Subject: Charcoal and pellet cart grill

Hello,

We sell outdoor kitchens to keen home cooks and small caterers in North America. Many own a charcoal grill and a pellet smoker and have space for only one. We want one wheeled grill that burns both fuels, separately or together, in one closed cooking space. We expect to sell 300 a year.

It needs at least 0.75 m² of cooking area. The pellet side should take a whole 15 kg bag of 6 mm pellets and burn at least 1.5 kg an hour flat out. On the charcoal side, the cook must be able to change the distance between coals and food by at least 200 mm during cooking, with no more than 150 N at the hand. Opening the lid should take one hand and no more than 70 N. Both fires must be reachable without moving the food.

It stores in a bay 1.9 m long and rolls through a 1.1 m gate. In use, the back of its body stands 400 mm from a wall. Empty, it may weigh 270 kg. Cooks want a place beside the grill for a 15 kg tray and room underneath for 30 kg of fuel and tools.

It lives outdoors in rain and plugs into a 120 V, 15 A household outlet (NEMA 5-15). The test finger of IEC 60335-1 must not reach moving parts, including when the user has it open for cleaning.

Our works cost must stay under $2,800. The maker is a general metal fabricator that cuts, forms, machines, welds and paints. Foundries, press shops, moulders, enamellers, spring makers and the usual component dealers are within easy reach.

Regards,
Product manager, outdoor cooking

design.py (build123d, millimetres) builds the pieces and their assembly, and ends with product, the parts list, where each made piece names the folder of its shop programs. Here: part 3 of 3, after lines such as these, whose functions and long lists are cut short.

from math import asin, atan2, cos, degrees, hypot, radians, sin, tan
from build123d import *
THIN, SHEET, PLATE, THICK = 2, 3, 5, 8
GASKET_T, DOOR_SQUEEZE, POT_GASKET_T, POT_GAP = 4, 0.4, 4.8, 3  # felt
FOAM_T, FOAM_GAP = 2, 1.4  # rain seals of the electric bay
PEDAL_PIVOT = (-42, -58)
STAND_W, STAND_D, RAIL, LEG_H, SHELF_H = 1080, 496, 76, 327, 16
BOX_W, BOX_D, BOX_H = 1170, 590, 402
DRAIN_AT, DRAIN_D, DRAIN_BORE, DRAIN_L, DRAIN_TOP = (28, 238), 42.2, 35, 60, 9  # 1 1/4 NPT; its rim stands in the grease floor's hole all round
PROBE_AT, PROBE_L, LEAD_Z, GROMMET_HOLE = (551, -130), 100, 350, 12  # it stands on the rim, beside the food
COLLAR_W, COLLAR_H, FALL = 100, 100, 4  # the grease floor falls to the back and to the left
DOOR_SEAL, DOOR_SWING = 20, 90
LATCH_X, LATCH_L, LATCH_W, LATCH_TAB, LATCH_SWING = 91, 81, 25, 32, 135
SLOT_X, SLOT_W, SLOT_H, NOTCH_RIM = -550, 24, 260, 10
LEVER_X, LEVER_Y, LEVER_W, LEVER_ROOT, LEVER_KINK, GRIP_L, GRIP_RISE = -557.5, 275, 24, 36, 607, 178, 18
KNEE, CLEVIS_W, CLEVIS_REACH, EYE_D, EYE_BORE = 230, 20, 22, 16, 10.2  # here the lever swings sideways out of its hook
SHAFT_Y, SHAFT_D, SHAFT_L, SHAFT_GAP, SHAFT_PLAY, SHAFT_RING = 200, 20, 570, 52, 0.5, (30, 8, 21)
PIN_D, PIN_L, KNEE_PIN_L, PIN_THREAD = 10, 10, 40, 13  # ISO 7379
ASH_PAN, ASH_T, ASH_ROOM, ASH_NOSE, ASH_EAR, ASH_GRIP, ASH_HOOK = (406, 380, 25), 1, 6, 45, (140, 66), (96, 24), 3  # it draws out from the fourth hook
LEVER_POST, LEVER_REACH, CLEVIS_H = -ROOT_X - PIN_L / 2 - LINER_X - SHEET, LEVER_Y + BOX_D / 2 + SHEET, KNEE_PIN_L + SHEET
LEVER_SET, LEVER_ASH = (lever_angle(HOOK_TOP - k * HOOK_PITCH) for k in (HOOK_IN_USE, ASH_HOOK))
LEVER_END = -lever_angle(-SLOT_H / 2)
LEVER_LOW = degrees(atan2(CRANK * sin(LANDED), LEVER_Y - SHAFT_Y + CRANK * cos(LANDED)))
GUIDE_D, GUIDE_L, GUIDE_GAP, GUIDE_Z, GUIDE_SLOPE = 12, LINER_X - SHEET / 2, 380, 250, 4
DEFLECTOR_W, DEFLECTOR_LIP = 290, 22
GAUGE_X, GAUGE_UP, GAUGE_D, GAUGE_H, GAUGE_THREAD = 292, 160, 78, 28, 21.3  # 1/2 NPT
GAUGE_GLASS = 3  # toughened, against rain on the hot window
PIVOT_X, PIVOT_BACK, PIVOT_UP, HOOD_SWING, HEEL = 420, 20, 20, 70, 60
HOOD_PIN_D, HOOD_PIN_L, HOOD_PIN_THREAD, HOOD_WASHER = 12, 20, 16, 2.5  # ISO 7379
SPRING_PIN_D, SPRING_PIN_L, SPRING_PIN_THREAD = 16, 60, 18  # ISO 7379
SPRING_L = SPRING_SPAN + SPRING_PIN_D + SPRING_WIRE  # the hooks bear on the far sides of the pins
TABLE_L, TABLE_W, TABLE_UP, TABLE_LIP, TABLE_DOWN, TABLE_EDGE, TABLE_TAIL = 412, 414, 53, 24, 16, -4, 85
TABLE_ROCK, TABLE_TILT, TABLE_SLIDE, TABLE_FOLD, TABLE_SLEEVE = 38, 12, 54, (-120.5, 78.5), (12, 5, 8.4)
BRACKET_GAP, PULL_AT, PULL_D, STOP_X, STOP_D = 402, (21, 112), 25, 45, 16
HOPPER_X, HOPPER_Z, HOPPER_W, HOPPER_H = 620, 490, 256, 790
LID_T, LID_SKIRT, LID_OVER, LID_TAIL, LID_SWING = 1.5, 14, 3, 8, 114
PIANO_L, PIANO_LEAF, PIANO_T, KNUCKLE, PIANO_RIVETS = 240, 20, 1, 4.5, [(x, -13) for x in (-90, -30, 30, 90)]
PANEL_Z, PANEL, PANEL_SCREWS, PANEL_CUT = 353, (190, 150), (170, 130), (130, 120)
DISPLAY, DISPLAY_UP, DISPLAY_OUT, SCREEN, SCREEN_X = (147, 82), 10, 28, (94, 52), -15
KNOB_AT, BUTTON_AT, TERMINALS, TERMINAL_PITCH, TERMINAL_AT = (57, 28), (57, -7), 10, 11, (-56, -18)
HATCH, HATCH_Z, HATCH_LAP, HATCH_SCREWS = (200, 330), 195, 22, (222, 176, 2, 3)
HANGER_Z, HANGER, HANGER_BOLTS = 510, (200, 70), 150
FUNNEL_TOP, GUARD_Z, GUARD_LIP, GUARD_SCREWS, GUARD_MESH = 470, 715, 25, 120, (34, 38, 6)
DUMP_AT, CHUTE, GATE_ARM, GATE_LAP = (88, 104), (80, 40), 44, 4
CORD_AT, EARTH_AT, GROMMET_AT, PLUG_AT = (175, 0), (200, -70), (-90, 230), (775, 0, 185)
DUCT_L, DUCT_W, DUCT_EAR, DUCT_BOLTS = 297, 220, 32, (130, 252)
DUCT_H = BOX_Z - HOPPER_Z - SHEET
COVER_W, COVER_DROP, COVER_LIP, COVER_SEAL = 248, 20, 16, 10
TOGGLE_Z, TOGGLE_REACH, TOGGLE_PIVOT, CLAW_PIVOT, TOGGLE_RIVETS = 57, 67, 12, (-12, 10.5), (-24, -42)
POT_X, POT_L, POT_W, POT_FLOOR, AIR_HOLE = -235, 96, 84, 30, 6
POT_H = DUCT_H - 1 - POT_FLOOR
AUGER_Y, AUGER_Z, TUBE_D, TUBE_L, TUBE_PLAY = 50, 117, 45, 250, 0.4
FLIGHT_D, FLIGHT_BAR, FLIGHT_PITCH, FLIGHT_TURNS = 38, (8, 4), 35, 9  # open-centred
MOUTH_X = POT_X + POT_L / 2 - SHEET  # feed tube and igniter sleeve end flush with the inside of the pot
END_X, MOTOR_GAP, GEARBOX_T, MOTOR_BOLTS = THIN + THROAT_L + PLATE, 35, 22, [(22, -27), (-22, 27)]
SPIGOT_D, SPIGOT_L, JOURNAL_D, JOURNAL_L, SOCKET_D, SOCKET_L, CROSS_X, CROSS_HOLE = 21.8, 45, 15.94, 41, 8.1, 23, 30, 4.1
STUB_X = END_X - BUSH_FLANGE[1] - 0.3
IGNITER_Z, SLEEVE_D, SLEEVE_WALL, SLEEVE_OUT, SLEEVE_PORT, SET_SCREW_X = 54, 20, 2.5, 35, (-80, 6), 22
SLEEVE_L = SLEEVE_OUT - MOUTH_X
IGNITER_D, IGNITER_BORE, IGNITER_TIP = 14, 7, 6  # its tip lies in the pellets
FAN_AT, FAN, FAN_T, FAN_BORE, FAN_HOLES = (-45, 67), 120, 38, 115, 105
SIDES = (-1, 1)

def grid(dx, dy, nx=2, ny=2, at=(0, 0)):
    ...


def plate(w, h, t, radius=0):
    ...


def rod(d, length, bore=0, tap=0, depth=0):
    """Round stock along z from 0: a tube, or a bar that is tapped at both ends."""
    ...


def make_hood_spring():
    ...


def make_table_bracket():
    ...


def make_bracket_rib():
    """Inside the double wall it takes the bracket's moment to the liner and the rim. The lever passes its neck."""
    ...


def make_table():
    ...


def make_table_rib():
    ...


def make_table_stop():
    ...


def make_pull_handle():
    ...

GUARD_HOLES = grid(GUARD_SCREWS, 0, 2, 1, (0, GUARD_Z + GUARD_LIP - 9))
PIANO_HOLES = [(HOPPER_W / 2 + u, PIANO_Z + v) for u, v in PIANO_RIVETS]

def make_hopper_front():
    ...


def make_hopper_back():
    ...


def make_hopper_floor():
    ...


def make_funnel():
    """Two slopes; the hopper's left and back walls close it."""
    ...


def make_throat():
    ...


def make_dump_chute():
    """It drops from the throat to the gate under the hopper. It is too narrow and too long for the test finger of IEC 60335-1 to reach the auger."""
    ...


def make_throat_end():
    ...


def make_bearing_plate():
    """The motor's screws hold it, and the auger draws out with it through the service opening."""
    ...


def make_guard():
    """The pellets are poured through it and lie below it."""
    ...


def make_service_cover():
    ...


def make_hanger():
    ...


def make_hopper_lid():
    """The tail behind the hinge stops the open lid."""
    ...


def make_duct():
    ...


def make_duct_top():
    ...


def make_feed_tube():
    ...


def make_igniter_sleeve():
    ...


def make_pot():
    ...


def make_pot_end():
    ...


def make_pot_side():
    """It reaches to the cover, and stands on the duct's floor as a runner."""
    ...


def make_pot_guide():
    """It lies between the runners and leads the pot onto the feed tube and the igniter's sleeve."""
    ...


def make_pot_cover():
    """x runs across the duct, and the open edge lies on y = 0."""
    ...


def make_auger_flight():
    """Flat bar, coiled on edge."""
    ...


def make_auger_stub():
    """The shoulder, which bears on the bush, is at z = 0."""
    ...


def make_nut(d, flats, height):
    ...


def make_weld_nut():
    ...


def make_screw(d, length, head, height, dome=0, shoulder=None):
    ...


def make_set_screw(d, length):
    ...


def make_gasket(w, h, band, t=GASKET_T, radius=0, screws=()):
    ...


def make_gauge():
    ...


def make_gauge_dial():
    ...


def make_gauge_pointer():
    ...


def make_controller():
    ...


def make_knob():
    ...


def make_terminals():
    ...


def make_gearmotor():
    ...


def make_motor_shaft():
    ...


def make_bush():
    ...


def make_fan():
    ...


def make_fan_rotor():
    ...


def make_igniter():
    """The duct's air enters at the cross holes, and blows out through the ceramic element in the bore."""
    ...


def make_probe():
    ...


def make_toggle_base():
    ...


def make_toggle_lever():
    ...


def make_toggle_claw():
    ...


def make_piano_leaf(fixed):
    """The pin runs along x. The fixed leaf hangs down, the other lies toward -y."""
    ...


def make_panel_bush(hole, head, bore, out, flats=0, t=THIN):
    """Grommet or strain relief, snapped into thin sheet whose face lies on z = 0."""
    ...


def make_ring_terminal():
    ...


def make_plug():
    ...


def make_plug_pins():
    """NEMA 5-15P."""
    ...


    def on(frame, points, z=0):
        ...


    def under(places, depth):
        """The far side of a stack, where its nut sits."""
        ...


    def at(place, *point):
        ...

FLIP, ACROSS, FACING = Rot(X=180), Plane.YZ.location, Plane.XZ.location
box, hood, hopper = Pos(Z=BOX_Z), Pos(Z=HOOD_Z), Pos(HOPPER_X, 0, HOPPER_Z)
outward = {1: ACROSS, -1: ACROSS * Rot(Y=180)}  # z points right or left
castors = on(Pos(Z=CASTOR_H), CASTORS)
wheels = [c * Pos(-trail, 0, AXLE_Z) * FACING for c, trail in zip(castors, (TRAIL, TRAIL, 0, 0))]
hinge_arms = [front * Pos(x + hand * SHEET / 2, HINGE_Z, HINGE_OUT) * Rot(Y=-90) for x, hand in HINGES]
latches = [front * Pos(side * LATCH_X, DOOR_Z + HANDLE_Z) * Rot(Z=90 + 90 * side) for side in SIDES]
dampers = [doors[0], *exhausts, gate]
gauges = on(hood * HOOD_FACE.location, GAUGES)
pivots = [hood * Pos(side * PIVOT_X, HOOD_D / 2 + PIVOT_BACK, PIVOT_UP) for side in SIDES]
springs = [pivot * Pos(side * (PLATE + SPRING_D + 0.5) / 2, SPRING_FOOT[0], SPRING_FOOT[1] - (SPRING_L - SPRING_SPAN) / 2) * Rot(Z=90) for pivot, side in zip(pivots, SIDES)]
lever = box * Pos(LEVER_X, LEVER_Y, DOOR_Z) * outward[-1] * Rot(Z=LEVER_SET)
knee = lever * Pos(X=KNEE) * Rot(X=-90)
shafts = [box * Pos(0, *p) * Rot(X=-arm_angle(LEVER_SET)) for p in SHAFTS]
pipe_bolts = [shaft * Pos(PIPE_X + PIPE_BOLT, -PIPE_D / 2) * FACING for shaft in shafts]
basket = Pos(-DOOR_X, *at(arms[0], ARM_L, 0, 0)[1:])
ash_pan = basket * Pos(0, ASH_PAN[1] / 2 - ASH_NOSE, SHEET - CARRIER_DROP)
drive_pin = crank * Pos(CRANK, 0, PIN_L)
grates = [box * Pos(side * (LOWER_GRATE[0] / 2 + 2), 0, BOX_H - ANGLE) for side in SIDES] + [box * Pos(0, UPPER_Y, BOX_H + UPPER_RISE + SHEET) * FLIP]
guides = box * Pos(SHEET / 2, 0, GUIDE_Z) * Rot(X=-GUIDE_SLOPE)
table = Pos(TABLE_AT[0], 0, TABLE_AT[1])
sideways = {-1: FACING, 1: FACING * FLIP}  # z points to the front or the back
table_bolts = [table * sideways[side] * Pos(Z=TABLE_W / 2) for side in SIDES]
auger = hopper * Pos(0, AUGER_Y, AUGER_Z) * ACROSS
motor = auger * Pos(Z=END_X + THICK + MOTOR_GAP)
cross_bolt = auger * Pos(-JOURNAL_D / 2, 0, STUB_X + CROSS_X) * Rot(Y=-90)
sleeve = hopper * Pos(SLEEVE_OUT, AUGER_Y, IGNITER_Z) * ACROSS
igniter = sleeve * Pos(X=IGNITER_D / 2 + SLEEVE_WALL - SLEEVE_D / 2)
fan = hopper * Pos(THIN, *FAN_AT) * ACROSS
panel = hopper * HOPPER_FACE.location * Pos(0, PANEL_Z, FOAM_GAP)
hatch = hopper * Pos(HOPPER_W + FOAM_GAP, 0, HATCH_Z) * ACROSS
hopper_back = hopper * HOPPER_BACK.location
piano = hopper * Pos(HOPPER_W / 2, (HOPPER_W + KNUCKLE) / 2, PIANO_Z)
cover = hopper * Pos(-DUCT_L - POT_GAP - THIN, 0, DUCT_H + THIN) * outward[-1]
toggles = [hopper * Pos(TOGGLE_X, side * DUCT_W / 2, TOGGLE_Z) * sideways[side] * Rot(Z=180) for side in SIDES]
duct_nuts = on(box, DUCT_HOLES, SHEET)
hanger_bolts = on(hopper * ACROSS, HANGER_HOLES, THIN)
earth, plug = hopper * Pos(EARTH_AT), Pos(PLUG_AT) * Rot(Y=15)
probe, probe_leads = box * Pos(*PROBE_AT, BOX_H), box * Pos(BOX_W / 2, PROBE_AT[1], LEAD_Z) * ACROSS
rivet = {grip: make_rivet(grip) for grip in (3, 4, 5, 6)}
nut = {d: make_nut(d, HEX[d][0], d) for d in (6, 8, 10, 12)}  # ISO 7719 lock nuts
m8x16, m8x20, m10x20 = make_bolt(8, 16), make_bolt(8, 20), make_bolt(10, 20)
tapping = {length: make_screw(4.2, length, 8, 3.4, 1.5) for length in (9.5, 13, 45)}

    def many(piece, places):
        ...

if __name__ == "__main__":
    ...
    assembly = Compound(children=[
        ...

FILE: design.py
        *many(make_hood_spring(), springs),  # Hood spring
        *many(make_gauge(), gauges),  # Thermometer

        *many(make_gauge_dial(), [gauge * Pos(Z=GAUGE_H - 8) for gauge in gauges]),  # Thermometer dial
        *many(make_gauge_pointer(), [gauge * Pos(Z=GAUGE_H - 7) * Rot(Z=250) for gauge in gauges]),  # Thermometer pointer
        *many(rod(GAUGE_D - 8, GAUGE_GLASS), [gauge * Pos(Z=GAUGE_H - 1 - GAUGE_GLASS) for gauge in gauges]),  # Thermometer glass
        *many(make_nut(GAUGE_THREAD, 27, 5), under(gauges, THIN)),  # Thermometer nut
        *many(make_table_bracket(), [table * FACING * Pos(Z=-side * (BRACKET_GAP + SHEET) / 2) for side in SIDES]),  # Table bracket
        *many(make_bracket_rib(), [box * Pos(SHEET - BOX_W / 2, side * (BRACKET_GAP + SHEET) / 2) * FACING for side in SIDES]),  # Bracket rib
        table * FACING * Pos(STOP_X, TABLE_UP + STOP_D / 2, -BRACKET_GAP / 2) * make_table_stop(),  # Table stop-1
        table * FACING * Pos(*PULL_AT, -BRACKET_GAP / 2) * make_pull_handle(),  # Pull handle-1
        *many(m8x16, [table * Pos(PULL_AT[0], 0, PULL_AT[1]) * sideways[side] * Pos(Z=BRACKET_GAP / 2 + SHEET) for side in SIDES]),  # Pull handle bolt
        table * make_table(),  # Table-1
        *many(make_table_rib(), [table * FACING * Pos(Z=-side * (BRACKET_GAP / 2 - 1 - SHEET / 2)) for side in SIDES]),  # Table rib
        *many(m8x20, table_bolts),  # Table bolt
        *many(rod(*TABLE_SLEEVE), under(table_bolts, THIN)),  # Table sleeve
        *many(nut[8], under(table_bolts, (TABLE_W - BRACKET_GAP) / 2 + 1 + SHEET)),  # Table nut
        hopper * make_hopper_front(),  # Hopper front-1
        hopper * make_hopper_back(),  # Hopper back-1
        hopper * make_hopper_floor(),  # Hopper floor-1
        hopper * make_funnel(),  # Funnel-1
        hopper * Pos(THIN, AUGER_Y, AUGER_Z) * make_throat(),  # Throat-1
        auger * Pos(Z=END_X) * make_throat_end(),  # Throat end-1
        hopper * Pos(DUMP_AT) * make_dump_chute(),  # Dump chute-1
        hopper * Pos(HOPPER_W / 2, 0, GUARD_Z) * make_guard(),  # Hopper guard-1
        *many(tapping[9.5], under(on(hopper * ACROSS, GUARD_HOLES), 0) + on(hopper * ACROSS, GUARD_HOLES, HOPPER_W)),  # Guard screw
        hatch * Pos(Z=-FOAM_GAP) * make_gasket(HATCH[0] + 2 * HATCH_LAP, HATCH[1] + 2 * HATCH_LAP, HATCH_LAP - 2, FOAM_T, 6, HATCH_SCREWS),  # Cover gasket-1
        hatch * make_service_cover(),  # Service cover-1
        *many(tapping[9.5], on(hatch, grid(*HATCH_SCREWS), THIN)),  # Cover screw
        hopper * Pos(Z=HANGER_Z) * ACROSS * make_hanger(),  # Hanger-1
        *many(m8x16, hanger_bolts),  # Hanger bolt
        *many(nut[8], under(hanger_bolts, THIN + SHEET)),  # Hanger nut
        hopper * Pos(HOPPER_W / 2, 0, HOPPER_H + PIANO_T + LID_T) * make_hopper_lid(),  # Hopper lid-1
        piano * make_piano_leaf(True),  # Piano hinge fixed leaf-1
        piano * make_piano_leaf(False),  # Piano hinge moving leaf-1
        *many(rivet[3], [p * FLIP for p in on(hopper_back, PIANO_HOLES, -PIANO_T)]),  # Lid hinge rivet
        hopper * make_duct(),  # Duct-1
        hopper * Pos(Z=DUCT_H) * make_duct_top(),  # Duct top-1
        *many(m10x20, under(duct_nuts, 2 * SHEET)),  # Duct bolt
        *many(make_weld_nut(), duct_nuts),  # Duct nut
        auger * Pos(Z=MOUTH_X) * make_feed_tube(),  # Feed tube-1
        sleeve * Pos(Z=-SLEEVE_L) * make_igniter_sleeve(),  # Igniter sleeve-1
        igniter * make_igniter(),  # Igniter-1
        igniter * Pos(IGNITER_D / 2 + 6, 0, SET_SCREW_X - SLEEVE_OUT) * Rot(Y=90) * make_set_screw(5, 6),  # Igniter screw-1
        auger * Pos(Z=END_X) * make_bearing_plate(),  # Bearing plate-1
        auger * Pos(Z=END_X) * FLIP * make_bush(),  # Auger bush-1
        auger * Pos(Z=STUB_X) * make_auger_stub(),  # Auger stub-1
        auger * Pos(Z=STUB_X - 3 - FLIGHT_PITCH * FLIGHT_TURNS) * make_auger_flight(),  # Auger flight-1
        cross_bolt * make_screw(4, 25, 7, 4),  # Cross bolt-1
        *many(make_nut(4, 7, 5), under([cross_bolt], JOURNAL_D)),  # Cross bolt nut
        motor * make_gearmotor(),  # Auger gearmotor-1
        motor * make_motor_shaft(),  # Gearmotor shaft-1
        *many(rod(10, MOTOR_GAP, 5.3), on(motor, MOTOR_BOLTS, -MOTOR_GAP)),  # Motor spacer
        *many(make_screw(5, 70, 8.5, 5), on(motor, MOTOR_BOLTS, GEARBOX_T)),  # Motor screw
        fan * make_fan(),  # Fan frame-1
        fan * make_fan_rotor(),  # Fan rotor-1
        *many(tapping[45], on(fan, grid(FAN_HOLES, FAN_HOLES), FAN_T)),  # Fan screw
        hopper * Pos(POT_X, AUGER_Y, POT_FLOOR) * make_pot(),  # Burn pot-1
        hopper * Pos(POT_X - POT_L / 2, AUGER_Y, POT_FLOOR + (POT_H + SHEET) / 2) * ACROSS * make_pot_end(),  # Pot end-1
        hopper * Pos(POT_X, AUGER_Y, SHEET) * make_pot_guide(),  # Pot guide-1
        *many(make_pot_side(), [hopper * Pos(POT_X, AUGER_Y + side * (POT_W + SHEET) / 2) * FACING for side in SIDES]),  # Pot side
        cover * make_pot_cover(),  # Pot cover-1
        cover * Pos(0, -DUCT_H / 2 - THIN, -THIN) * FLIP * make_gasket(DUCT_W + 6, DUCT_H + 4, COVER_SEAL, POT_GASKET_T),  # Pot gasket-1
        *many(make_toggle_base(), toggles),  # Toggle latch base
        *many(make_toggle_lever(), toggles),  # Toggle latch lever
        *many(make_toggle_claw(), toggles),  # Toggle latch claw
        *many(rivet[5], [toggle * Pos(x, 0, THIN) for toggle in toggles for x in TOGGLE_RIVETS]),  # Toggle rivet
        panel * Pos(Z=-FOAM_GAP) * make_gasket(*PANEL, 20, FOAM_T, 14, (*PANEL_SCREWS, 2, 2)),  # Controller gasket-1
        panel * make_controller(),  # Controller-1
        panel * Pos(SCREEN_X, DISPLAY_UP, DISPLAY_OUT - 1) * plate(*SCREEN, 0.8),  # Controller screen-1
        panel * Pos(*KNOB_AT, DISPLAY_OUT + 0.2) * make_knob(),  # Controller knob-1
        panel * Pos(0, TERMINAL_AT[0] + 8, TERMINAL_AT[1]) * make_terminals(),  # Controller terminals-1
        *many(tapping[13], on(panel, grid(*PANEL_SCREWS), 5)),  # Controller screw
        probe * make_probe(),  # Air probe-1
        hopper * Pos(0, *GROMMET_AT) * outward[-1] * make_panel_bush(GROMMET_HOLE, 16, 8, 2),  # Grommet-1
        probe_leads * make_panel_bush(GROMMET_HOLE, 16, 8, 2, t=SHEET),  # Probe grommet-1
        hopper * Pos(CORD_AT) * FLIP * make_panel_bush(14, 17, 7.8, 7, 12.6),  # Strain relief-1
        earth * FLIP * make_screw(4, 12, 7, 4),  # Earth screw-1
        *many(rod(8, 0.5, 4.3), [earth * Pos(Z=THIN), earth * Pos(Z=THIN + 4.5)]),  # Earth washer
        *many(make_nut(4, 7, 3.2), [earth * Pos(Z=THIN + 0.5), earth * Pos(Z=THIN + 5)]),  # Earth nut
        earth * Pos(Z=THIN + 3.7) * Rot(Z=90) * make_ring_terminal(),  # Earth terminal-1
        plug * make_plug(),  # Mains plug-1
        plug * make_plug_pins(),  # Mains plug pins-1
    ])

    def n(name, *numbers):
        return [f"{name}-{k}" for k in numbers]

    def upto(name, last, first=1):
        return n(name, *range(first, last + 1))

    def one(*names):
        return [name + "-1" for name in names]

    def made(material, finish, *names):
        return {name: {"folder": name.lower().replace(" ", "_"), "material": material, "finish": finish} for name in names}

    def bought(what, *names, material="stainless steel 304", finish="stainless steel", **more):
        return {name: {"bought": what, "material": material, "finish": finish, **more} for name in names}

    def thread(d, pitch, start, end, male=True):
        return [{"male": male, "d": d, "pitch": pitch, "from": [0, 0, start], "to": [0, 0, end]}]

    def lock_nuts(d, pitch, *names):
        return bought(f"all-metal prevailing-torque lock nut ISO 7719 M{d}, stainless", *names, threads=thread(d, pitch, 0, d, False))

    def join(kind, first, *others):
        return [[first, other, kind] for other in others]

    def hinge(name, base, moves, point, axis, **more):
        return {"name": name, "type": "hinge", "on": base, "moves": moves, "at": point, "axis": axis, **more}

    def stop(joint, value, *between):
        return {"joint": joint, "at": value, "between": list(between)}

    def way(place, *direction):
        return list((place * Pos(*direction or (0, 0, 1))).position - place.position)

    def put(copies, direction, travel=40):
        return {"put": copies if isinstance(copies, list) else [copies], "from": direction, "travel": travel}

    def via(copies, *moves):
        return {"put": copies if isinstance(copies, list) else [copies], "path": list(moves)}

    def each(copies, direction, travel=40):
        return [put(copy, direction, travel) for copy in copies]

    def group(name, first, *steps):
        return {"group": name, "steps": [{"put": first if isinstance(first, list) else [first]}, *steps]}

    def cable(d, colour, *points, end="frame"):
        return {"d": d, "finish": colour + " plastic", "through": [["frame", *point] for point in points[:-1]] + [[end, *points[-1]]]}

    RIGHT, LEFT, BACK, FRONT, UP, DOWN = [1, 0, 0], [-1, 0, 0], [0, 1, 0], [0, -1, 0], [0, 0, 1], [0, 0, -1]
    STEEL, STAINLESS = "mild steel S235", "stainless steel 304"
    ZINC = {"material": "zinc steel", "finish": "zinc steel"}
    FELT = {"material": "felt", "finish": "black felt"}
    BLACK = {"material": "PA6", "finish": "black plastic"}
    SWIVEL, FIXED = "swivel castor with brake, 203 x 50 PU, plate 114 x 102, 300 kg", "fixed castor, 203 x 50 PU, plate 114 x 102, 300 kg"
    GAUGE, TOGGLE = "bimetal dial thermometer 78 mm, 50 to 400 C, 1/2 NPT, toughened glass window", "toggle latch 124 x 23 with claw, stainless, 750 N"
    CONTROLLER = "pellet grill controller 120 V with power switch, 4 A fuse, three triac outputs and overheat cut-out"
    MOTOR, BLOWER = "auger gearmotor 120 V 50 W, 2 rpm, 6 N m, thermally protected", "mains axial fan 120 x 120 x 38, 115 V 20 W, 185 m3/h"
    PIANO, PLUG = "piano hinge 40 x 1, 240 long, stainless", "outdoor power cord SJTW 18/3, 2.4 m, with moulded plug NEMA 5-15P, 10 A"

    pieces = {
        **made(STEEL, "black paint", "Shell", "Left end", "Right end", "Front liner", "Rear liner", "Left liner", "Right liner", "Divider", "Ledge", "Grate stand",
               "Flame collar", "Grease floor", "Door jamb", "Wood rail", "Bracket rib", "Lift cover", "Castor ear", "Latch pad", "Pot guide", "Dump chute", "Bearing plate",
               "Rack", "Shelf", "Badge leg", "Leg", "Lever post", "Hood lug", "Table bracket", "Table stop", "Left door", "Right door", "Hopper front", "Hopper back",
               "Hopper floor", "Funnel", "Throat", "Throat end", "Hopper guard", "Service cover", "Hanger", "Duct", "Duct top", "Feed tube", "Igniter sleeve"),
        **made(STAINLESS, "stainless steel", "Name plate", "Notch plate", "Lever root", "Lever clevis", "Lever eye", "Lift lever", "Lift shaft", "Lift arm", "Lift crank", "Arm pipe", "Charcoal basket", "Basket carrier", "Wood basket", "Left hinge bracket",
               "Right hinge bracket", "Hinge arm", "Keeper", "Latch", "Handle foot", "Handle post", "Door handle bar", "Hood handle bar", "Intake damper", "Exhaust damper", "Dump gate",
               "Hood", "Left hood end", "Right hood end", "Hood arm", "Pull handle", "Table", "Table rib", "Hopper lid", "Auger stub", "Auger flight", "Burn pot", "Pot end", "Pot side",
               "Lower grate rail", "Lower grate end", "Upper grate rail", "Upper grate end", "Deflector rail", "Collar bar", "Ash pan"),
        **made(STEEL, "oiled steel", "Deflector"),  # unpainted, seasoned with cooking oil; it slides on bare stainless rails
        **made(STAINLESS, "black paint", "Pot cover"),
        **made("stainless spring steel 301", "stainless steel", "Hood spring"),
        **made("phosphor bronze", "bronze", "Basket spacer"),
        **bought("flattened expanded metal 3/4 inch no. 9, stainless, cut to size", "Lower grate mesh", "Upper grate mesh"),
        **bought("glass-fibre felt gasket tape 4 thick, 550 C, with high-temperature cement", "Door gasket", "Hood gasket", **FELT),
        **bought("glass-fibre felt gasket tape 10 x 4.8, 550 C, with high-temperature cement", "Pot gasket", **FELT),
        **bought("closed-cell EPDM foam tape 20 x 2, self-adhesive", "Controller gasket", "Cover gasket", material="foam", finish="black rubber"),
        **bought("weld nipple 1 1/4 NPT x 60", "Drain nipple", material=STEEL, finish="black paint", threads=thread(DRAIN_D, 2.21, 0, 18)),
        **bought("pipe cap 1 1/4 NPT", "Drain cap", **ZINC, threads=thread(DRAIN_D, 2.21, 28, 8, False)),
        **bought(SWIVEL, "Swivel castor plate", "Swivel castor fork", "Brake pedal", **ZINC),
        **bought(SWIVEL, "Swivel castor wheel", **BLACK),
        **bought(SWIVEL, "Swivel castor tread", material="TPU", finish="#c0281e plastic"),
        **bought(FIXED, "Fixed castor fork", **ZINC),
        **bought(FIXED, "Fixed castor wheel", **BLACK),
        **bought(FIXED, "Fixed castor tread", material="TPU", finish="#c0281e plastic"),
        **bought(GAUGE, "Thermometer", grams=130, threads=thread(GAUGE_THREAD, 1.81, 0, -14)),
        **bought(GAUGE, "Thermometer dial", material="aluminium", finish="white paint"),
        **bought(GAUGE, "Thermometer pointer", material="aluminium", finish="black paint"),
        **bought(GAUGE, "Thermometer glass", material="toughened glass", finish="clear"),
        **bought("lock nut 1/2 NPT, stainless", "Thermometer nut", threads=thread(GAUGE_THREAD, 1.81, 0, 5, False)),
        **bought(TOGGLE, "Toggle latch base", "Toggle latch lever", "Toggle latch claw"),
        **bought(PIANO, "Piano hinge fixed leaf", "Piano hinge moving leaf"),
        **bought(CONTROLLER, "Controller", material="PC-ABS V0", finish="black plastic", grams=450),
        **bought(CONTROLLER, "Controller knob", material="PC-ABS V0", finish="dark grey plastic"),
        **bought(CONTROLLER, "Controller screen", material="glass", finish="#b9c8cc plastic"),
        **bought(CONTROLLER, "Controller terminals", material="brass", finish="brass"),
        **bought(MOTOR, "Auger gearmotor", **ZINC, grams=950),
        **bought(MOTOR, "Gearmotor shaft", **ZINC),
        **bought(BLOWER, "Fan frame", material="die-cast aluminium", finish="black paint", grams=341),
        **bought(BLOWER, "Fan rotor", **BLACK, grams=209),
        **bought("ceramic hot-air igniter 120 V 200 W, 14 mm steel body, 243 long", "Igniter", grams=150),
        **bought("temperature sensor PT1000, two wires, 400 C, M8 x 1", "Air probe", threads=thread(8, 1, 0, -8)),
        **bought(PLUG, "Mains plug", material="pvc", finish="black plastic"),
        **bought(PLUG, "Mains plug pins", material="brass", finish="brass"),
        **bought("snap-in strain relief for cord SJTW 18/3, 2 mm panel", "Strain relief", **BLACK),
        **bought("rubber grommet for a 12 mm hole, 12 x 8, 2 mm panel", "Grommet", material="silicone", finish="black rubber"),
        **bought("silicone grommet for a 12 mm hole, 12 x 8, 3 mm panel", "Probe grommet", material="silicone", finish="black rubber"),
        **bought("insulated ring terminal M4, 18 AWG", "Earth terminal", material="copper", finish="tin"),
        **bought("flanged sintered bush 16 x 22 x 16, flange 28 x 3", "Auger bush", material="sintered bronze", finish="bronze"),
        **bought("round spacer M5 x 35, bore 5.3, outside 10, steel", "Motor spacer", **ZINC),
        **bought("stainless blind rivet 3.2 x 6, dome, grip 0.5 to 3", "Lid hinge rivet", set=True),
        **bought("stainless blind rivet 3.2 x 8, dome, grip 3 to 5", "Name plate rivet", "Door handle rivet", "Hood handle rivet", "Toggle rivet", set=True),
        **bought("stainless blind rivet 3.2 x 10, dome, grip 5 to 6.5", "Notch plate rivet", "Keeper rivet", set=True),
        **bought("stainless blind rivet 4.8 x 12, dome, grip 6 to 8", "Arm rivet", set=True),
        **bought("stainless blind rivet 4 x 13, dome, grip 7 to 9", "Bracket rivet", set=True),
        **bought("shoulder screw 10 x 10, M8, stainless A2-70", "Lever screw", "Drive pin", threads=thread(8, 1.25, -PIN_L, -PIN_L - PIN_THREAD)),
        **bought("shoulder screw 10 x 40, M8, stainless A2-70", "Knee bolt", threads=thread(8, 1.25, -KNEE_PIN_L, -KNEE_PIN_L - PIN_THREAD)),

        **bought("shoulder screw 12 x 20, M10, stainless A2-70", "Hood pivot screw", threads=thread(10, 1.5, -HOOD_PIN_L, -HOOD_PIN_L - HOOD_PIN_THREAD)),
        **bought("shoulder screw 16 x 60, M12, stainless A2-70", "Spring pin", threads=thread(12, 1.75, -SPRING_PIN_L, -SPRING_PIN_L - SPRING_PIN_THREAD)),
        **bought("round spacer 21 x 30 x 8, brass", "Shaft ring", material="brass", finish="brass"),
        **bought("round spacer 8.4 x 12 x 5, brass", "Table sleeve", material="brass", finish="brass"),
        **bought("round spacer 6.2 x 8 x 5, brass", "Door pivot sleeve", material="brass", finish="brass"),
        **bought("serrated lock washer DIN 6798 A 4.3, stainless", "Earth washer"),
        **bought("ISO7089 M12", "Hood pivot washer"),
        **bought("ISO7089 M8", "Basket washer"),
        **bought("DIN137 M10", "Wave washer", finish="blackened steel"),
        **bought("ISO4017 M6x20", "Door pivot bolt"),
        **bought("ISO4017 M8x16", "Pull handle bolt", "Hanger bolt"),
        **bought("ISO4017 M8x20", "Table bolt"),
        **bought("ISO4017 M8x25", "Latch bolt"),
        **bought("ISO4017 M8x40", "Pipe bolt"),
        **bought("ISO4017 M10x20", "Castor bolt", "Damper bolt", "Duct bolt"),
        **bought("ISO7380 M6x16", "Handle screw"),
        **bought("ISO7380 M8x35", "Basket pin"),
        **bought("ISO4762 M4x12", "Earth screw"),
        **bought("ISO4762 M4x25", "Cross bolt"),
        **bought("ISO4762 M5x70", "Motor screw"),
        **bought("ISO4026 M5x6", "Igniter screw"),
        **bought("ISO4035 M8", "Drive pin nut"),
        **bought("ISO7380 M5x10", "Lift cover screw", finish="blackened steel"),
        **bought("TAPPING 4.2x9.5", "Cover screw"),
        **bought("TAPPING 4.2x9.5", "Guard screw", finish="blackened steel"),
        **bought("TAPPING 4.2x13", "Controller screw", finish="blackened steel"),
        **bought("TAPPING 4.2x45", "Fan screw"),
        **bought("ISO4032 M4", "Earth nut"),
        **bought("ISO10511 M4", "Cross bolt nut"),
        **bought("hexagon weld nut DIN 929 M10", "Castor nut", "Duct nut", material=STEEL, finish="black paint", threads=thread(10, 1.5, -1, 8, False)),
        **lock_nuts(6, 1, "Door pivot nut"),

        **lock_nuts(8, 1.25, "Latch nut", "Table nut", "Knee nut", "Pipe nut", "Hanger nut", "Basket nut"),
        **lock_nuts(10, 1.5, "Damper nut", "Hood pivot nut"),
        **lock_nuts(12, 1.75, "Spring pin nut"),
    }

    def handle(k):
        return [copy for part in ("Handle foot", "Handle post", "Handle screw") for copy in n(part, 2 * k - 1, 2 * k)]

    def damper(k):
        return n("Wave washer", k) + n("Damper bolt", k) + n("Damper nut", k)

    def door(k):
        return (handle(k) + n("Door handle bar", k) + upto("Door handle rivet", 8 * k, 8 * k - 7) + n("Hinge arm", 2 * k - 1, 2 * k) + upto("Arm rivet", 4 * k, 4 * k - 3)
                + n("Latch pad", k) + n("Latch bolt", k) + n("Latch nut", k))

    def gauge(k):
        return [f"Thermometer{part}-{k}" for part in ("", " dial", " pointer", " glass")]

    def castor(k):
        return [f"{part}-{k}" for part in ("Swivel castor plate", "Swivel castor fork", "Brake pedal", "Swivel castor wheel", "Swivel castor tread")]

    bodies = {
        "frame": one("Shell"),
        "hood": one("Hood", "Left hood end", "Right hood end", "Hood handle bar") + handle(3) + upto("Hood handle rivet", 8) + n("Hood arm", 1, 2) + n("Spring pin", 1, 2) + n("Spring pin nut", 1, 2)
        + gauge(1) + gauge(2) + n("Thermometer nut", 1, 2) + damper(2) + damper(3),
        "left door": one("Left door") + door(1) + damper(1),
        "right door": one("Right door") + door(2),
        "left latch": n("Latch", 1), "right latch": n("Latch", 2),
        "intake": one("Intake damper"), "left exhaust": n("Exhaust damper", 1), "right exhaust": n("Exhaust damper", 2), "gate": one("Dump gate"),
        "lever root": one("Lever root", "Lever clevis", "Knee bolt", "Knee nut"), "lever": one("Lift lever", "Lever eye"),
        "upper arms": one("Lift shaft", "Arm pipe", "Pipe bolt", "Pipe nut", "Lift crank", "Shaft ring", "Drive pin", "Drive pin nut") + n("Lift arm", 1, 2),
        "lower arms": [f"{part}-2" for part in ("Lift shaft", "Arm pipe", "Pipe bolt", "Pipe nut")] + n("Lift arm", 3, 4),
        "basket": one("Basket carrier", "Charcoal basket") + upto("Basket pin", 4) + upto("Basket spacer", 4) + upto("Basket washer", 4) + upto("Basket nut", 4),
        "ash pan": one("Ash pan"), "deflector": one("Deflector"),
        "table pivots": n("Table sleeve", 1, 2),
        "table": one("Table") + n("Table rib", 1, 2) + n("Table bolt", 1, 2) + n("Table nut", 1, 2),
        "hopper lid": one("Hopper lid", "Piano hinge moving leaf"),
        "auger": one("Auger stub", "Auger flight", "Gearmotor shaft", "Cross bolt", "Cross bolt nut"),
        "fan": one("Fan rotor"), "knob": one("Controller knob"), "plug": one("Mains plug", "Mains plug pins"),
        "pot": one("Burn pot", "Pot end", "Pot cover", "Pot gasket") + n("Pot side", 1, 2),
        **{f"{part} {k}": n(name, k) for k in (1, 2) for part, name in (("toggle", "Toggle latch lever"), ("claw", "Toggle latch claw"), ("fork", "Swivel castor fork"), ("brake", "Brake pedal"))},
        **{f"wheel {k}": n("Swivel castor wheel", k) + n("Swivel castor tread", k) for k in (1, 2)},
        **{f"wheel {k + 2}": n("Fixed castor wheel", k) + n("Fixed castor tread", k) for k in (1, 2)},
    }

    # Steel is MIG welded and stainless TIG welded, to steel with 309L filler; the lid's hinge and the meshes are spot welded.
    # Screws in tapped holes and weld nuts go in with high-temperature thread locker, which has no join here
    legs_ = one("Badge leg") + upto("Leg", 3)
    grate_bars = [n("Lower grate rail", 1, 2) + n("Lower grate end", 1, 2), n("Lower grate rail", 3, 4) + n("Lower grate end", 3, 4), n("Upper grate rail", 1, 2) + n("Upper grate end", 1, 2)]
    meshes = n("Lower grate mesh", 1, 2) + one("Upper grate mesh")
    joins = [
        *join("weld", "Shell-1", *one("Left end", "Right end", "Front liner", "Rear liner", "Left liner", "Right liner", "Divider", "Drain nipple", "Flame collar"), *legs_, *n("Hood lug", 1, 2), *upto("Duct nut", 4)),
        *join("weld", "Grease floor-1", *one("Front liner", "Rear liner", "Right liner", "Divider", "Flame collar", "Drain nipple")),
        *join("weld", "Flame collar-1", *upto("Collar bar", 3)),
        *[pair for jamb in upto("Door jamb", 4) for pair in join("weld", jamb, "Shell-1", "Front liner-1")],
        *join("weld", "Front liner-1", *one("Left liner", "Right liner", "Divider", "Ledge")),
        *join("weld", "Rear liner-1", *one("Left liner", "Right liner", "Divider"), "Ledge-2"),
        *join("weld", "Left liner-1", "Lever post-1", "Left end-1"), *join("weld", "Right end-1", "Right liner-1"),
        *join("weld", "Left door-1", "Latch pad-1"), *join("weld", "Right door-1", "Latch pad-2"),
        *[pair for rail in n("Deflector rail", 1, 2) + n("Wood rail", 1, 2) for pair in join("weld", rail, "Divider-1", "Right liner-1")],
        *join("weld", "Left end-1", "Grate stand-1", *n("Table bracket", 1, 2), *n("Bracket rib", 1, 2)), *join("weld", "Right end-1", "Grate stand-2", "Hanger-1"),
        *join("weld", "Table stop-1", *n("Table bracket", 1, 2)), *join("weld", "Rack-1", *legs_),
        *join("weld", "Hood-1", *one("Left hood end", "Right hood end"), *n("Hood arm", 1, 2)),
        *[[f"Handle foot-{k}", f"Handle post-{k}", "weld"] for k in range(1, 7)],
        *join("weld", "Lever root-1", "Lever clevis-1"), *join("weld", "Lift lever-1", "Lever eye-1"),
        *join("weld", "Lift shaft-1", "Lift crank-1"), *join("weld", "Arm pipe-1", *n("Lift arm", 1, 2)), *join("weld", "Arm pipe-2", *n("Lift arm", 3, 4)),
        *join("weld", "Dump chute-1", "Throat-1", "Hopper floor-1"), *join("weld", "Table-1", *n("Table rib", 1, 2)),
        *[pair for bars_, mesh in zip(grate_bars, meshes) for pair in join("weld", bars_[0], *bars_[2:]) + join("weld", bars_[1], *bars_[2:]) + join("weld", mesh, *bars_)],
        *join("weld", "Hopper front-1", *one("Hopper back", "Hopper floor", "Funnel", "Throat", "Duct", "Duct top", "Feed tube", "Igniter sleeve")),
        *join("weld", "Hopper back-1", *one("Hopper floor", "Funnel", "Throat end")), *join("weld", "Throat-1", "Throat end-1"), *join("weld", "Duct-1", "Duct top-1", "Pot guide-1"),
        *join("weld", "Burn pot-1", "Pot end-1", *n("Pot side", 1, 2)), *join("weld", "Pot end-1", *n("Pot side", 1, 2)), *join("weld", "Pot cover-1", *n("Pot side", 1, 2)),
        *join("weld", "Auger stub-1", "Auger flight-1"), *join("weld", "Hopper lid-1", "Piano hinge moving leaf-1"),
        *join("glue", "Front liner-1", *n("Door gasket", 1, 2)), *join("glue", "Shell-1", "Hood gasket-1"), *join("glue", "Pot cover-1", "Pot gasket-1"),
        *join("glue", "Hopper front-1", "Controller gasket-1"), *join("glue", "Hopper back-1", "Cover gasket-1"), *join("snap", "Right end-1", "Probe grommet-1"),
        *join("press", "Bearing plate-1", "Auger bush-1"), *join("snap", "Hopper floor-1", "Strain relief-1"), *join("snap", "Hopper front-1", "Grommet-1"),
        *join("weld", "Rack-1", "Shelf-1", *n("Castor ear", 1, 2), *upto("Castor nut", 5), *n("Castor nut", 7, 15), *upto("Castor nut", 13, 9)),
        *join("weld", "Castor ear-1", *n("Castor nut", 6, 8)), *join("weld", "Castor ear-2", *n("Castor nut", 14, 16)),
        *join("rests", "Wood basket-1", *n("Wood rail", 1, 2)), *join("rests", "Charcoal basket-1", "Basket carrier-1"),
        *[[f"Lower grate rail-{k}", f"Ledge-{2 - k % 2}", "rests"] for k in range(1, 5)],
        *[pair for rail in n("Upper grate rail", 1, 2) for pair in join("rests", rail, *n("Grate stand", 1, 2))],
    ]

    lift = [LEVER_LOW - LEVER_SET, LEVER_END - LEVER_SET]
    sway = [degrees(atan2(SLOT_X + side * SLOT_W / 2 - LEVER_X - side * THICK / 2, LEVER_REACH + 3 - KNEE)) for side in SIDES]
    raised, free = {"lift": 0.5}, {"sway": 2.25}  # over the hook's lip, then clear of the hooks
    opened = {"toggle 1": 70, "claw 1": 90, "toggle 2": 70, "claw 2": 90}
    joints = [
        hinge("hood", "frame", "hood", at(pivots[0]), LEFT, range=[0, HOOD_SWING]),
        *[hinge(f"{name} door", "frame", f"{name} door", at(hinge_arms[2 * k]), RIGHT, range=[0, DOOR_SWING], after={f"{name} latch": LATCH_SWING}, holds_by=[f"Latch-{k + 1}", "Keeper-1"]) for k, name in enumerate(("left", "right"))],
        *[hinge(f"{name} latch", f"{name} door", f"{name} latch", at(latches[k]), axis, range=[0, LATCH_SWING]) for k, (name, axis) in enumerate((("left", FRONT), ("right", BACK)))],
        *[hinge(name, base, name, at(dampers[k]), way(dampers[k]), holds_by=[f"Wave washer-{k + 1}", bodies[name][0]])
          for k, (name, base) in enumerate((("intake", "left door"), ("left exhaust", "hood"), ("right exhaust", "hood"), ("gate", "frame")))],
        hinge("lift", "frame", "lever root", at(lever), LEFT, range=lift, after=free, holds_by=one("Lift lever", "Notch plate")),
        hinge("sway", "lever root", "lever", at(knee), way(knee), range=sway, after=raised, holds_by=one("Lift lever", "Notch plate")),
        hinge("upper arms", "frame", "upper arms", at(shafts[0]), LEFT),
        hinge("lower arms", "frame", "lower arms", at(shafts[1]), LEFT),
        hinge("basket", "upper arms", "basket", at(basket), LEFT),
        {"name": "ash pan", "type": "slide", "on": "basket", "moves": "ash pan", "at": at(ash_pan), "axis": FRONT, "range": [0, ASH_PAN[1] + 50], "comes_out": True, "lifts_off": True,
         "after": {"left latch": LATCH_SWING, "left door": DOOR_SWING, "lift": LEVER_ASH - LEVER_SET}},
        {"name": "deflector", "type": "slide", "on": "frame", "moves": "deflector", "at": at(guides, GUIDE_L - DEFLECTOR_W / 2, 0, 0), "axis": LEFT, "range": [0, GUIDE_L - DEFLECTOR_W], "lifts_off": True},
        {"name": "table draw", "type": "turn-slide", "on": "frame", "moves": "table pivots", "at": at(table, TABLE_ROCK, 0, 0), "axis": LEFT, "about": BACK,
         "range": {"slide": [0, TABLE_SLIDE], "turn": [0, TABLE_TILT]}, "after": {"table draw.turn": TABLE_TILT}, "holds_by": "hand"},
        hinge("table", "table pivots", "table", at(table), BACK, range=[end - TABLE_TILT for end in TABLE_FOLD], after={"table draw.turn": TABLE_TILT, "table draw.slide": TABLE_SLIDE}, holds_by=one("Table", "Table stop")),
        hinge("hopper lid", "frame", "hopper lid", at(piano), LEFT, range=[0, LID_SWING]),
        hinge("auger", "frame", "auger", at(motor), RIGHT),
        {"name": "plug", "type": "ball", "on": "frame", "moves": "plug", "at": at(plug, 0, 0, 46), "axis": way(plug), "slack": True},
        hinge("fan", "frame", "fan", at(fan), RIGHT),
        hinge("knob", "frame", "knob", at(panel, *KNOB_AT, DISPLAY_OUT), FRONT),
        {"name": "pot", "type": "slide", "on": "frame", "moves": "pot", "at": at(hopper, POT_X, AUGER_Y, POT_FLOOR), "axis": LEFT, "range": [0, 500], "comes_out": True, "after": opened},
        *[joint for k, toggle in enumerate(toggles, 1) for joint in (
            hinge(f"toggle {k}", "frame", f"toggle {k}", at(toggle, 0, 0, TOGGLE_PIVOT), way(toggle, 0, 1, 0), range=[0, 70], after={f"claw {k}": 90}, holds_by=[f"Toggle latch lever-{k}", f"Toggle latch base-{k}"]),
            hinge(f"claw {k}", f"toggle {k}", f"claw {k}", at(toggle, CLAW_PIVOT[0], 0, CLAW_PIVOT[1]), way(toggle, 0, -1, 0), range=[0, 90], holds_by="hand"),
            hinge(f"swivel {k}", "frame", f"fork {k}", at(castors[k - 1]), UP),
            hinge(f"brake {k}", f"fork {k}", f"brake {k}", at(castors[k - 1], PEDAL_PIVOT[0], 0, PEDAL_PIVOT[1]), FRONT, range=[0, 18], holds_by=[f"Brake pedal-{k}", f"Swivel castor fork-{k}"]))],
        *[hinge(f"wheel {k}", f"fork {k}" if k < 3 else "frame", f"wheel {k}", at(wheel), BACK) for k, wheel in enumerate(wheels, 1)],
    ]

    def fit_handle(k, bar, rivets):
        return [group(f"handle end {j}", f"Handle foot-{j}", put(f"Handle post-{j}", FRONT)) for j in (2 * k - 1, 2 * k)] + [
            group(f"handle {k}", bar, put(f"@handle end {2 * k - 1}", LEFT), put(f"@handle end {2 * k}", RIGHT), put(f"Handle screw-{2 * k - 1}", LEFT), put(f"Handle screw-{2 * k}", RIGHT))], [put(f"@handle {k}", FRONT), put(rivets, FRONT)]

    def fit_damper(k, name):
        out = way(dampers[k - 1])
        return each([name, f"Wave washer-{k}", f"Damper bolt-{k}"], out, 25) + [put(f"Damper nut-{k}", [-v for v in out], 25)]

    def fit_door(k, name, *more):
        aside, steps = fit_handle(k, f"Door handle bar-{k}", upto("Door handle rivet", 8 * k, 8 * k - 7))
        hung = [step for j, side in ((2 * k - 1, LEFT), (2 * k, RIGHT)) for step in (put(f"Hinge arm-{j}", side), put(n("Arm rivet", 2 * j - 1, 2 * j), side))]
        return aside + [group(f"door {k}", name, put(f"Latch pad-{k}", FRONT), *steps, *hung, *each([f"Latch-{k}", f"Latch bolt-{k}"], FRONT), put(f"Latch nut-{k}", BACK), *more)]

    hood_aside, hood_handle = fit_handle(3, "Hood handle bar-1", upto("Hood handle rivet", 8))
    slope = way(gauges[0])
    # Firebox with stand, doors, pellet unit and pot cover are each welded whole and painted before anything is screwed or riveted on
    order = [
        {"put": one("Shell")}, put(one("Flame collar") + upto("Duct nut", 4), UP), put(upto("Collar bar", 3), UP), *each(upto("Door jamb", 4), BACK),
        put("Front liner-1", RIGHT, BOX_W), put("Rear liner-1", RIGHT, BOX_W), put("Divider-1", LEFT, BOX_W / 2 + 10),
        via("Grease floor-1", [0, 0, COLLAR_H], [BOX_W / 2 + 10, 0, 0]), put(n("Wood rail", 1, 2), UP, 350), put(n("Deflector rail", 1, 2), UP, 200), put(n("Ledge", 1, 2), RIGHT, BOX_W),
        group("left liner", "Left liner-1", put("Lever post-1", LEFT)), put("@left liner", LEFT, 60), put("Right liner-1", RIGHT, 60),
        group("left end", "Left end-1", put(n("Bracket rib", 1, 2), RIGHT, 60)), put("@left end", LEFT, 60),
        put("Right end-1", RIGHT, 60), put(n("Grate stand", 1, 2), UP), put(n("Hood lug", 1, 2), BACK), put("Hanger-1", RIGHT),
        put(n("Table bracket", 1, 2), LEFT), put("Table stop-1", LEFT, 100), put("Drain nipple-1", DOWN), put(legs_, DOWN),
        group("rack", "Rack-1", put(n("Castor ear", 1, 2), BACK), put(upto("Castor nut", 16), UP), put("Shelf-1", UP, RAIL)), put("@rack", DOWN),
        *[put(castor(k), DOWN) for k in (1, 2)], *[put([f"Fixed castor {part}-{k}" for part in ("fork", "wheel", "tread")], DOWN) for k in (1, 2)],
        *[{**put(n("Castor bolt", *range(first, 9, 2)), DOWN, 22), "aside": {copy: [0, swing, 0] for k in (1, 2) for copy in castor(k)[1:]}} for first, swing in ((1, 16), (2, -16))],  # the forks are swivelled clear, not pushed
        put(upto("Castor bolt", 16, 9), DOWN, 22), put("Drain cap-1", DOWN), put("Name plate-1", FRONT), put(n("Name plate rivet", 1, 2), FRONT),
        put("Wood basket-1", UP, BOX_H),
        group("arms 1", "Arm pipe-1", put("Lift arm-1", LEFT, 50), put("Lift arm-2", RIGHT, 50), put("Basket spacer-1", RIGHT), put("Basket spacer-2", LEFT)),
        group("arms 2", "Arm pipe-2", put("Lift arm-3", LEFT, 50), put("Lift arm-4", RIGHT, 50), put("Basket spacer-3", RIGHT), put("Basket spacer-4", LEFT)),
        group("carrier", "Basket carrier-1", put("@arms 1", UP, 100), put("@arms 2", DOWN, 100), put(n("Basket pin", 1, 3), RIGHT), put(n("Basket pin", 2, 4), LEFT),
              put(n("Basket washer", 1, 3), LEFT), put(n("Basket washer", 2, 4), RIGHT), put(n("Basket nut", 1, 3), LEFT), put(n("Basket nut", 2, 4), RIGHT), put("Ash pan-1", UP, 100)),
        via("@carrier", [0, 14, 0], [0, 0, BOX_H]), group("crank", "Lift shaft-1", put("Lift crank-1", LEFT), put("Shaft ring-1", RIGHT, SHAFT_L)), put("@crank", LEFT, SHAFT_L + 50), put("Lift shaft-2", LEFT, SHAFT_L + 50),
        put(n("Pipe bolt", 1, 2), way(pipe_bolts[0]), 50), put(n("Pipe nut", 1, 2), way(pipe_bolts[0], 0, 0, -1), 16), put("Charcoal basket-1", UP, BOX_H),
        group("lever", "Lever root-1", put("Lever clevis-1", FRONT), group("grip", "Lift lever-1", put("Lever eye-1", BACK)), put("@grip", LEFT), put("Knee bolt-1", way(knee), 60), put("Knee nut-1", way(knee, 0, 0, -1))),
        via("@lever", [0, -220, 0], [SLOT_X - LEVER_X, 0, 0], [0, -450, 0]), put("Lever screw-1", LEFT, 60), put("Drive pin-1", LEFT, 60),
        via("Drive pin nut-1", [5.2, 0, 0], [0, 0, -40], [-60, 0, 0]), put("Lift cover-1", LEFT), put(upto("Lift cover screw", 4), LEFT),
        via("Notch plate-1", [0, 0, -5.5], [-13.5, 0, 0], [0, -250, 0]), put(upto("Notch plate rivet", 6), FRONT),
        group("pellet unit", "Hopper front-1", put("Throat-1", RIGHT), put("Throat end-1", RIGHT), put("Dump chute-1", DOWN), put(one("Feed tube", "Igniter sleeve"), LEFT, 70), put("Duct-1", LEFT, 200), put("Pot guide-1", LEFT, 170), put("Duct top-1", UP),
              put("Hopper floor-1", DOWN), put("Funnel-1", UP), put("Hopper back-1", BACK, 300),
              group("bearing", "Bearing plate-1", put("Auger bush-1", LEFT)), group("auger", "Auger stub-1", put("Auger flight-1", LEFT, 50)), put("@auger", RIGHT, 460), put("@bearing", RIGHT, 130),
              put("Igniter-1", RIGHT, 460), put("Igniter screw-1", BACK, 10), via(one("Fan frame", "Fan rotor"), [150, 0, 0], [0, 10, 30], [110, 0, 0]), put(upto("Fan screw", 4), RIGHT, 50),
              put(n("Motor spacer", 1, 2), RIGHT), put(one("Auger gearmotor", "Gearmotor shaft"), RIGHT, 160), put(n("Motor screw", 1, 2), RIGHT, 75), put("Cross bolt-1", FRONT, 110), put("Cross bolt nut-1", BACK, 30),
              put("Controller gasket-1", FRONT), put(one("Controller", "Controller screen", "Controller knob", "Controller terminals"), FRONT), put(upto("Controller screw", 4), FRONT),
              put("Grommet-1", LEFT), put(one("Strain relief", "Earth screw"), DOWN), *each(one("Earth washer", "Earth nut", "Earth terminal") + n("Earth washer", 2) + n("Earth nut", 2), UP),
              *fit_damper(4, "Dump gate-1")[:-1], via("Damper nut-4", [0, 0, 30], [200, 0, 0]), *each(one("Cover gasket", "Service cover"), RIGHT), put(upto("Cover screw", 6), RIGHT)),
        put("Probe grommet-1", RIGHT), put("Air probe-1", UP), put("@pellet unit", RIGHT, 320), put(upto("Duct bolt", 4), DOWN), put(n("Hanger bolt", 1, 2), RIGHT), put(n("Hanger nut", 1, 2), LEFT, 15),
        put("Hopper guard-1", UP, 100), put(n("Guard screw", 1, 2), LEFT), put(n("Guard screw", 3, 4), RIGHT),
        group("hopper lid", one("Piano hinge fixed leaf", "Piano hinge moving leaf"), put("Hopper lid-1", UP)), put("@hopper lid", UP), put(upto("Lid hinge rivet", 4), BACK),
        group("pot", "Burn pot-1", put("Pot end-1", LEFT), put("Pot side-1", FRONT), put("Pot side-2", BACK), put("Pot cover-1", LEFT), put("Pot gasket-1", RIGHT, 170)), put("@pot", LEFT, 170),
        *[step for k, side in ((1, FRONT), (2, BACK)) for step in (put([f"Toggle latch {part}-{k}" for part in ("base", "lever", "claw")], side), put(n("Toggle rivet", 2 * k - 1, 2 * k), side))],
        put(n("Door gasket", 1, 2), FRONT), put(n("Left hinge bracket", 1, 2) + n("Right hinge bracket", 1, 2), FRONT), put(upto("Bracket rivet", 16), FRONT),
        *fit_door(1, "Left door-1", *fit_damper(1, "Intake damper-1")), *fit_door(2, "Right door-1"),
        *[via(f"@door {k}", [0, -3, 0], [0, 0, 8], [0, -60, 0]) for k in (1, 2)], via("Keeper-1", [0, 0, -50], [0, -40, 0]), put(upto("Keeper rivet", 4), FRONT),
        *[put(n(f"Door pivot {part}", k, k + 2), side, 24) for part, sides in (("sleeve", (LEFT, RIGHT)), ("bolt", (LEFT, RIGHT)), ("nut", (RIGHT, LEFT))) for k, side in enumerate(sides, 1)],
        via("Deflector-1", [-80, 0, 0], way(guides, 0, 0, 200)),
        *[step for k, (bars_, mesh, grate) in enumerate(zip(grate_bars, meshes, grates), 1) for step in (group(f"grate {k}", bars_[0], *each(bars_[2:] + bars_[1:2] + [mesh], way(grate))), put(f"@grate {k}", UP))],
        put("Hood gasket-1", UP, 200), *hood_aside,

        group("hood", "Hood-1", put("Left hood end-1", LEFT), put("Right hood end-1", RIGHT), put(n("Hood arm", 1, 2), BACK), *hood_handle, *fit_damper(2, "Exhaust damper-1"), *fit_damper(3, "Exhaust damper-2"),
              put(gauge(1), slope, 70), put(gauge(2), slope, 70), put(n("Thermometer nut", 1, 2), [-v for v in slope], 70)),
        put("@hood", UP, 200), put(n("Hood pivot washer", 1, 2), BACK, 120),
        put("Hood pivot screw-1", LEFT), put("Hood pivot screw-2", RIGHT), put("Hood pivot nut-1", RIGHT), put("Hood pivot nut-2", LEFT),
        put(n("Spring pin", 1, 3), LEFT), put(n("Spring pin", 2, 4), RIGHT), put(n("Spring pin nut", 1, 3), RIGHT), put(n("Spring pin nut", 2, 4), LEFT), put(n("Hood spring", 1, 2), BACK),  # the springs are hooked on with the hood open
        group("table", "Table-1", put(n("Table rib", 1, 2), DOWN)), put("Table sleeve-1", FRONT), put("Table sleeve-2", BACK), put("@table", LEFT, 170), put("Table bolt-1", FRONT), put("Table bolt-2", BACK), put("Table nut-1", BACK), put("Table nut-2", FRONT),
        put("Pull handle-1", UP), put("Pull handle bolt-1", FRONT), put("Pull handle bolt-2", BACK), put(one("Mains plug", "Mains plug pins"), DOWN),
    ]

    # Cord to the controller's fuse and switch; its outputs to igniter, motor and fan; the probe; earth to its own stud.
    tabs = [at(panel, x, y, TERMINAL_AT[1]) for x, y in grid(TERMINAL_PITCH, 0, TERMINALS, 1, (0, TERMINAL_AT[0]))]
    inlet = at(hopper, *CORD_AT, 9)
    loads = ([[(at(hopper, 90 + side * 3, -112, 40), DOWN), (at(hopper, 90 + side * 3, 10, 22), BACK), (at(igniter, side * 3, 0, 12), LEFT)] for side in SIDES]
             + [[(at(fan, side * 3, FAN / 2, FAN_T / 2), DOWN)] for side in SIDES] + [[(at(motor, -14 + side * 8, 15, GEARBOX_T + 25), DOWN)] for side in SIDES])

    cables = [
        cable(7.8, "black", (inlet, DOWN), (at(hopper, *CORD_AT, -20), DOWN), (at(hopper, 183, -20, -85), DOWN), (at(hopper, 170, 75, -80), UP),
              (at(hopper, 145, -20, -75), DOWN), (at(hopper, 168, 0, -200), DOWN), (at(plug, 0, 0, 46), way(plug, 0, 0, -1)), end="plug"),
        *[cable(2.5, colour, (inlet, UP), ([*tabs[k][:2], HOPPER_Z + 90], UP), (tabs[k], UP)) for k, colour in ((9, "black"), (8, "white"))],
        cable(2.5, "green", (inlet, UP), (at(earth, 0, 17, THIN + 5.3), FRONT)),
        *[cable(2.5, colour, (tab_, DOWN), *load) for tab_, load, colour in zip(tabs[2:], loads, ("red", "white", "yellow", "white", "blue", "white"))],
        *[cable(2, "grey", (tabs[k], DOWN), (at(hopper, 0, GROMMET_AT[0] + 2 * k - 1, GROMMET_AT[1]), LEFT), (at(hopper, -19, GROMMET_AT[0] - 25, GROMMET_AT[1] + 20 + 3 * k), UP),
                (at(probe_leads, 3 * k, -50, 16), UP), (at(probe_leads, 2 * k - 1, 0, 0), LEFT), (at(probe, 0, 2 * k - 1, -8), UP)) for k in (0, 1)],
    ]

    product = {
        "name": "Pellet and charcoal cart grill",
        "yearly": 300,
        "pieces": pieces, "bodies": bodies, "joins": joins, "joints": joints, "order": order, "cables": cables,
        "loops": [{"between": ["lever root", "upper arms"], "type": "slot", "at": at(drive_pin), "axis": RIGHT, "along": way(lever, 1, 0, 0)},
                  {"between": ["basket", "lower arms"], "at": at(basket, 0, 0, -SHAFT_GAP), "axis": RIGHT}],
        "stops": [
            stop("hood", 0, "Hood-1", "Hood gasket-1"), stop("hood", HOOD_SWING, "Hood arm-1", "Shell-1"),
            stop("left door", DOOR_SWING, "Hinge arm-1", "Shell-1"), stop("right door", DOOR_SWING, "Hinge arm-3", "Shell-1"),
            stop("left latch", 0, "Latch-1", "Keeper-1"), stop("left latch", LATCH_SWING, "Latch-1", "Handle post-2"),
            stop("right latch", 0, "Latch-2", "Keeper-1"), stop("right latch", LATCH_SWING, "Latch-2", "Handle post-3"),
            stop("lift", lift[0], "Basket carrier-1", "Shell-1"), stop("lift", lift[1], "Lift lever-1", "Notch plate-1"), stop("ash pan", 0, "Ash pan-1", "Basket carrier-1"),
            stop("deflector", 0, "Deflector-1", "Right liner-1"), stop("deflector", GUIDE_L - DEFLECTOR_W, "Deflector-1", "Divider-1"),
            stop("table draw.turn", 0, "Table sleeve-1", "Table bracket-1"),
            stop("hopper lid", 0, "Hopper lid-1", "Hopper front-1"), stop("hopper lid", LID_SWING, "Hopper lid-1", "Piano hinge fixed leaf-1"),
        ],
        "springs": [{"copy": f"Hood spring-{k}", "from": ["frame", at(spring)], "to": ["hood", at(spring, 0, 0, SPRING_L)]} for k, spring in enumerate(springs, 1)],
        "rolls": {"along": RIGHT, "wheels": [[f"wheel {k}", copy] for k, copy in enumerate(n("Swivel castor tread", 1, 2) + n("Fixed castor tread", 1, 2), 1)]},
        "carries": [{"on": one("Table"), "newtons": 150}, {"on": one("Charcoal basket"), "newtons": 40}, {"on": n("Lower grate mesh", 1, 2), "newtons": 300}, {"on": one("Upper grate mesh"), "newtons": 100}, {"on": one("Shelf"), "newtons": 300}],
        "show": [
            {"move": {"left latch": LATCH_SWING, "right latch": LATCH_SWING, "intake": 90, "left exhaust": 90, "hopper lid": LID_SWING, "knob": 120}, "seconds": 0.8},
            {"move": {"hood": HOOD_SWING, "left door": DOOR_SWING, "right door": DOOR_SWING, "hopper lid": 0}, "seconds": 1.2},
            {"move": raised, "seconds": 0.2}, {"move": free, "seconds": 0.2},
            {"move": {"lift": lift[1], "deflector": GUIDE_L - DEFLECTOR_W, "auger": 360, "fan": 1440}, "seconds": 1.2},
            {"move": {**raised, "auger": 720, "fan": 2880}, "seconds": 0.9}, {"move": {"sway": 0}, "seconds": 0.2},
            {"move": {"lift": 0, "hood": 0, "left door": 0, "right door": 0}, "seconds": 1},
            {"move": {"left latch": 0, "right latch": 0}, "seconds": 0.5},
        ],
        "spec": {"volts": 120, "watts": 270, "size": [None, None, 1448], "grams": 238000, "hot": {"Igniter-1": 700, "Burn pot-1": 600, "Charcoal basket-1": 600},
                 "flows": [{"of": "air", "bar": 0.001, "in": at(fan, 0, 0, -60), "out": at(hopper, POT_X, AUGER_Y, DUCT_H - 60), "bore": 5}]},
    }
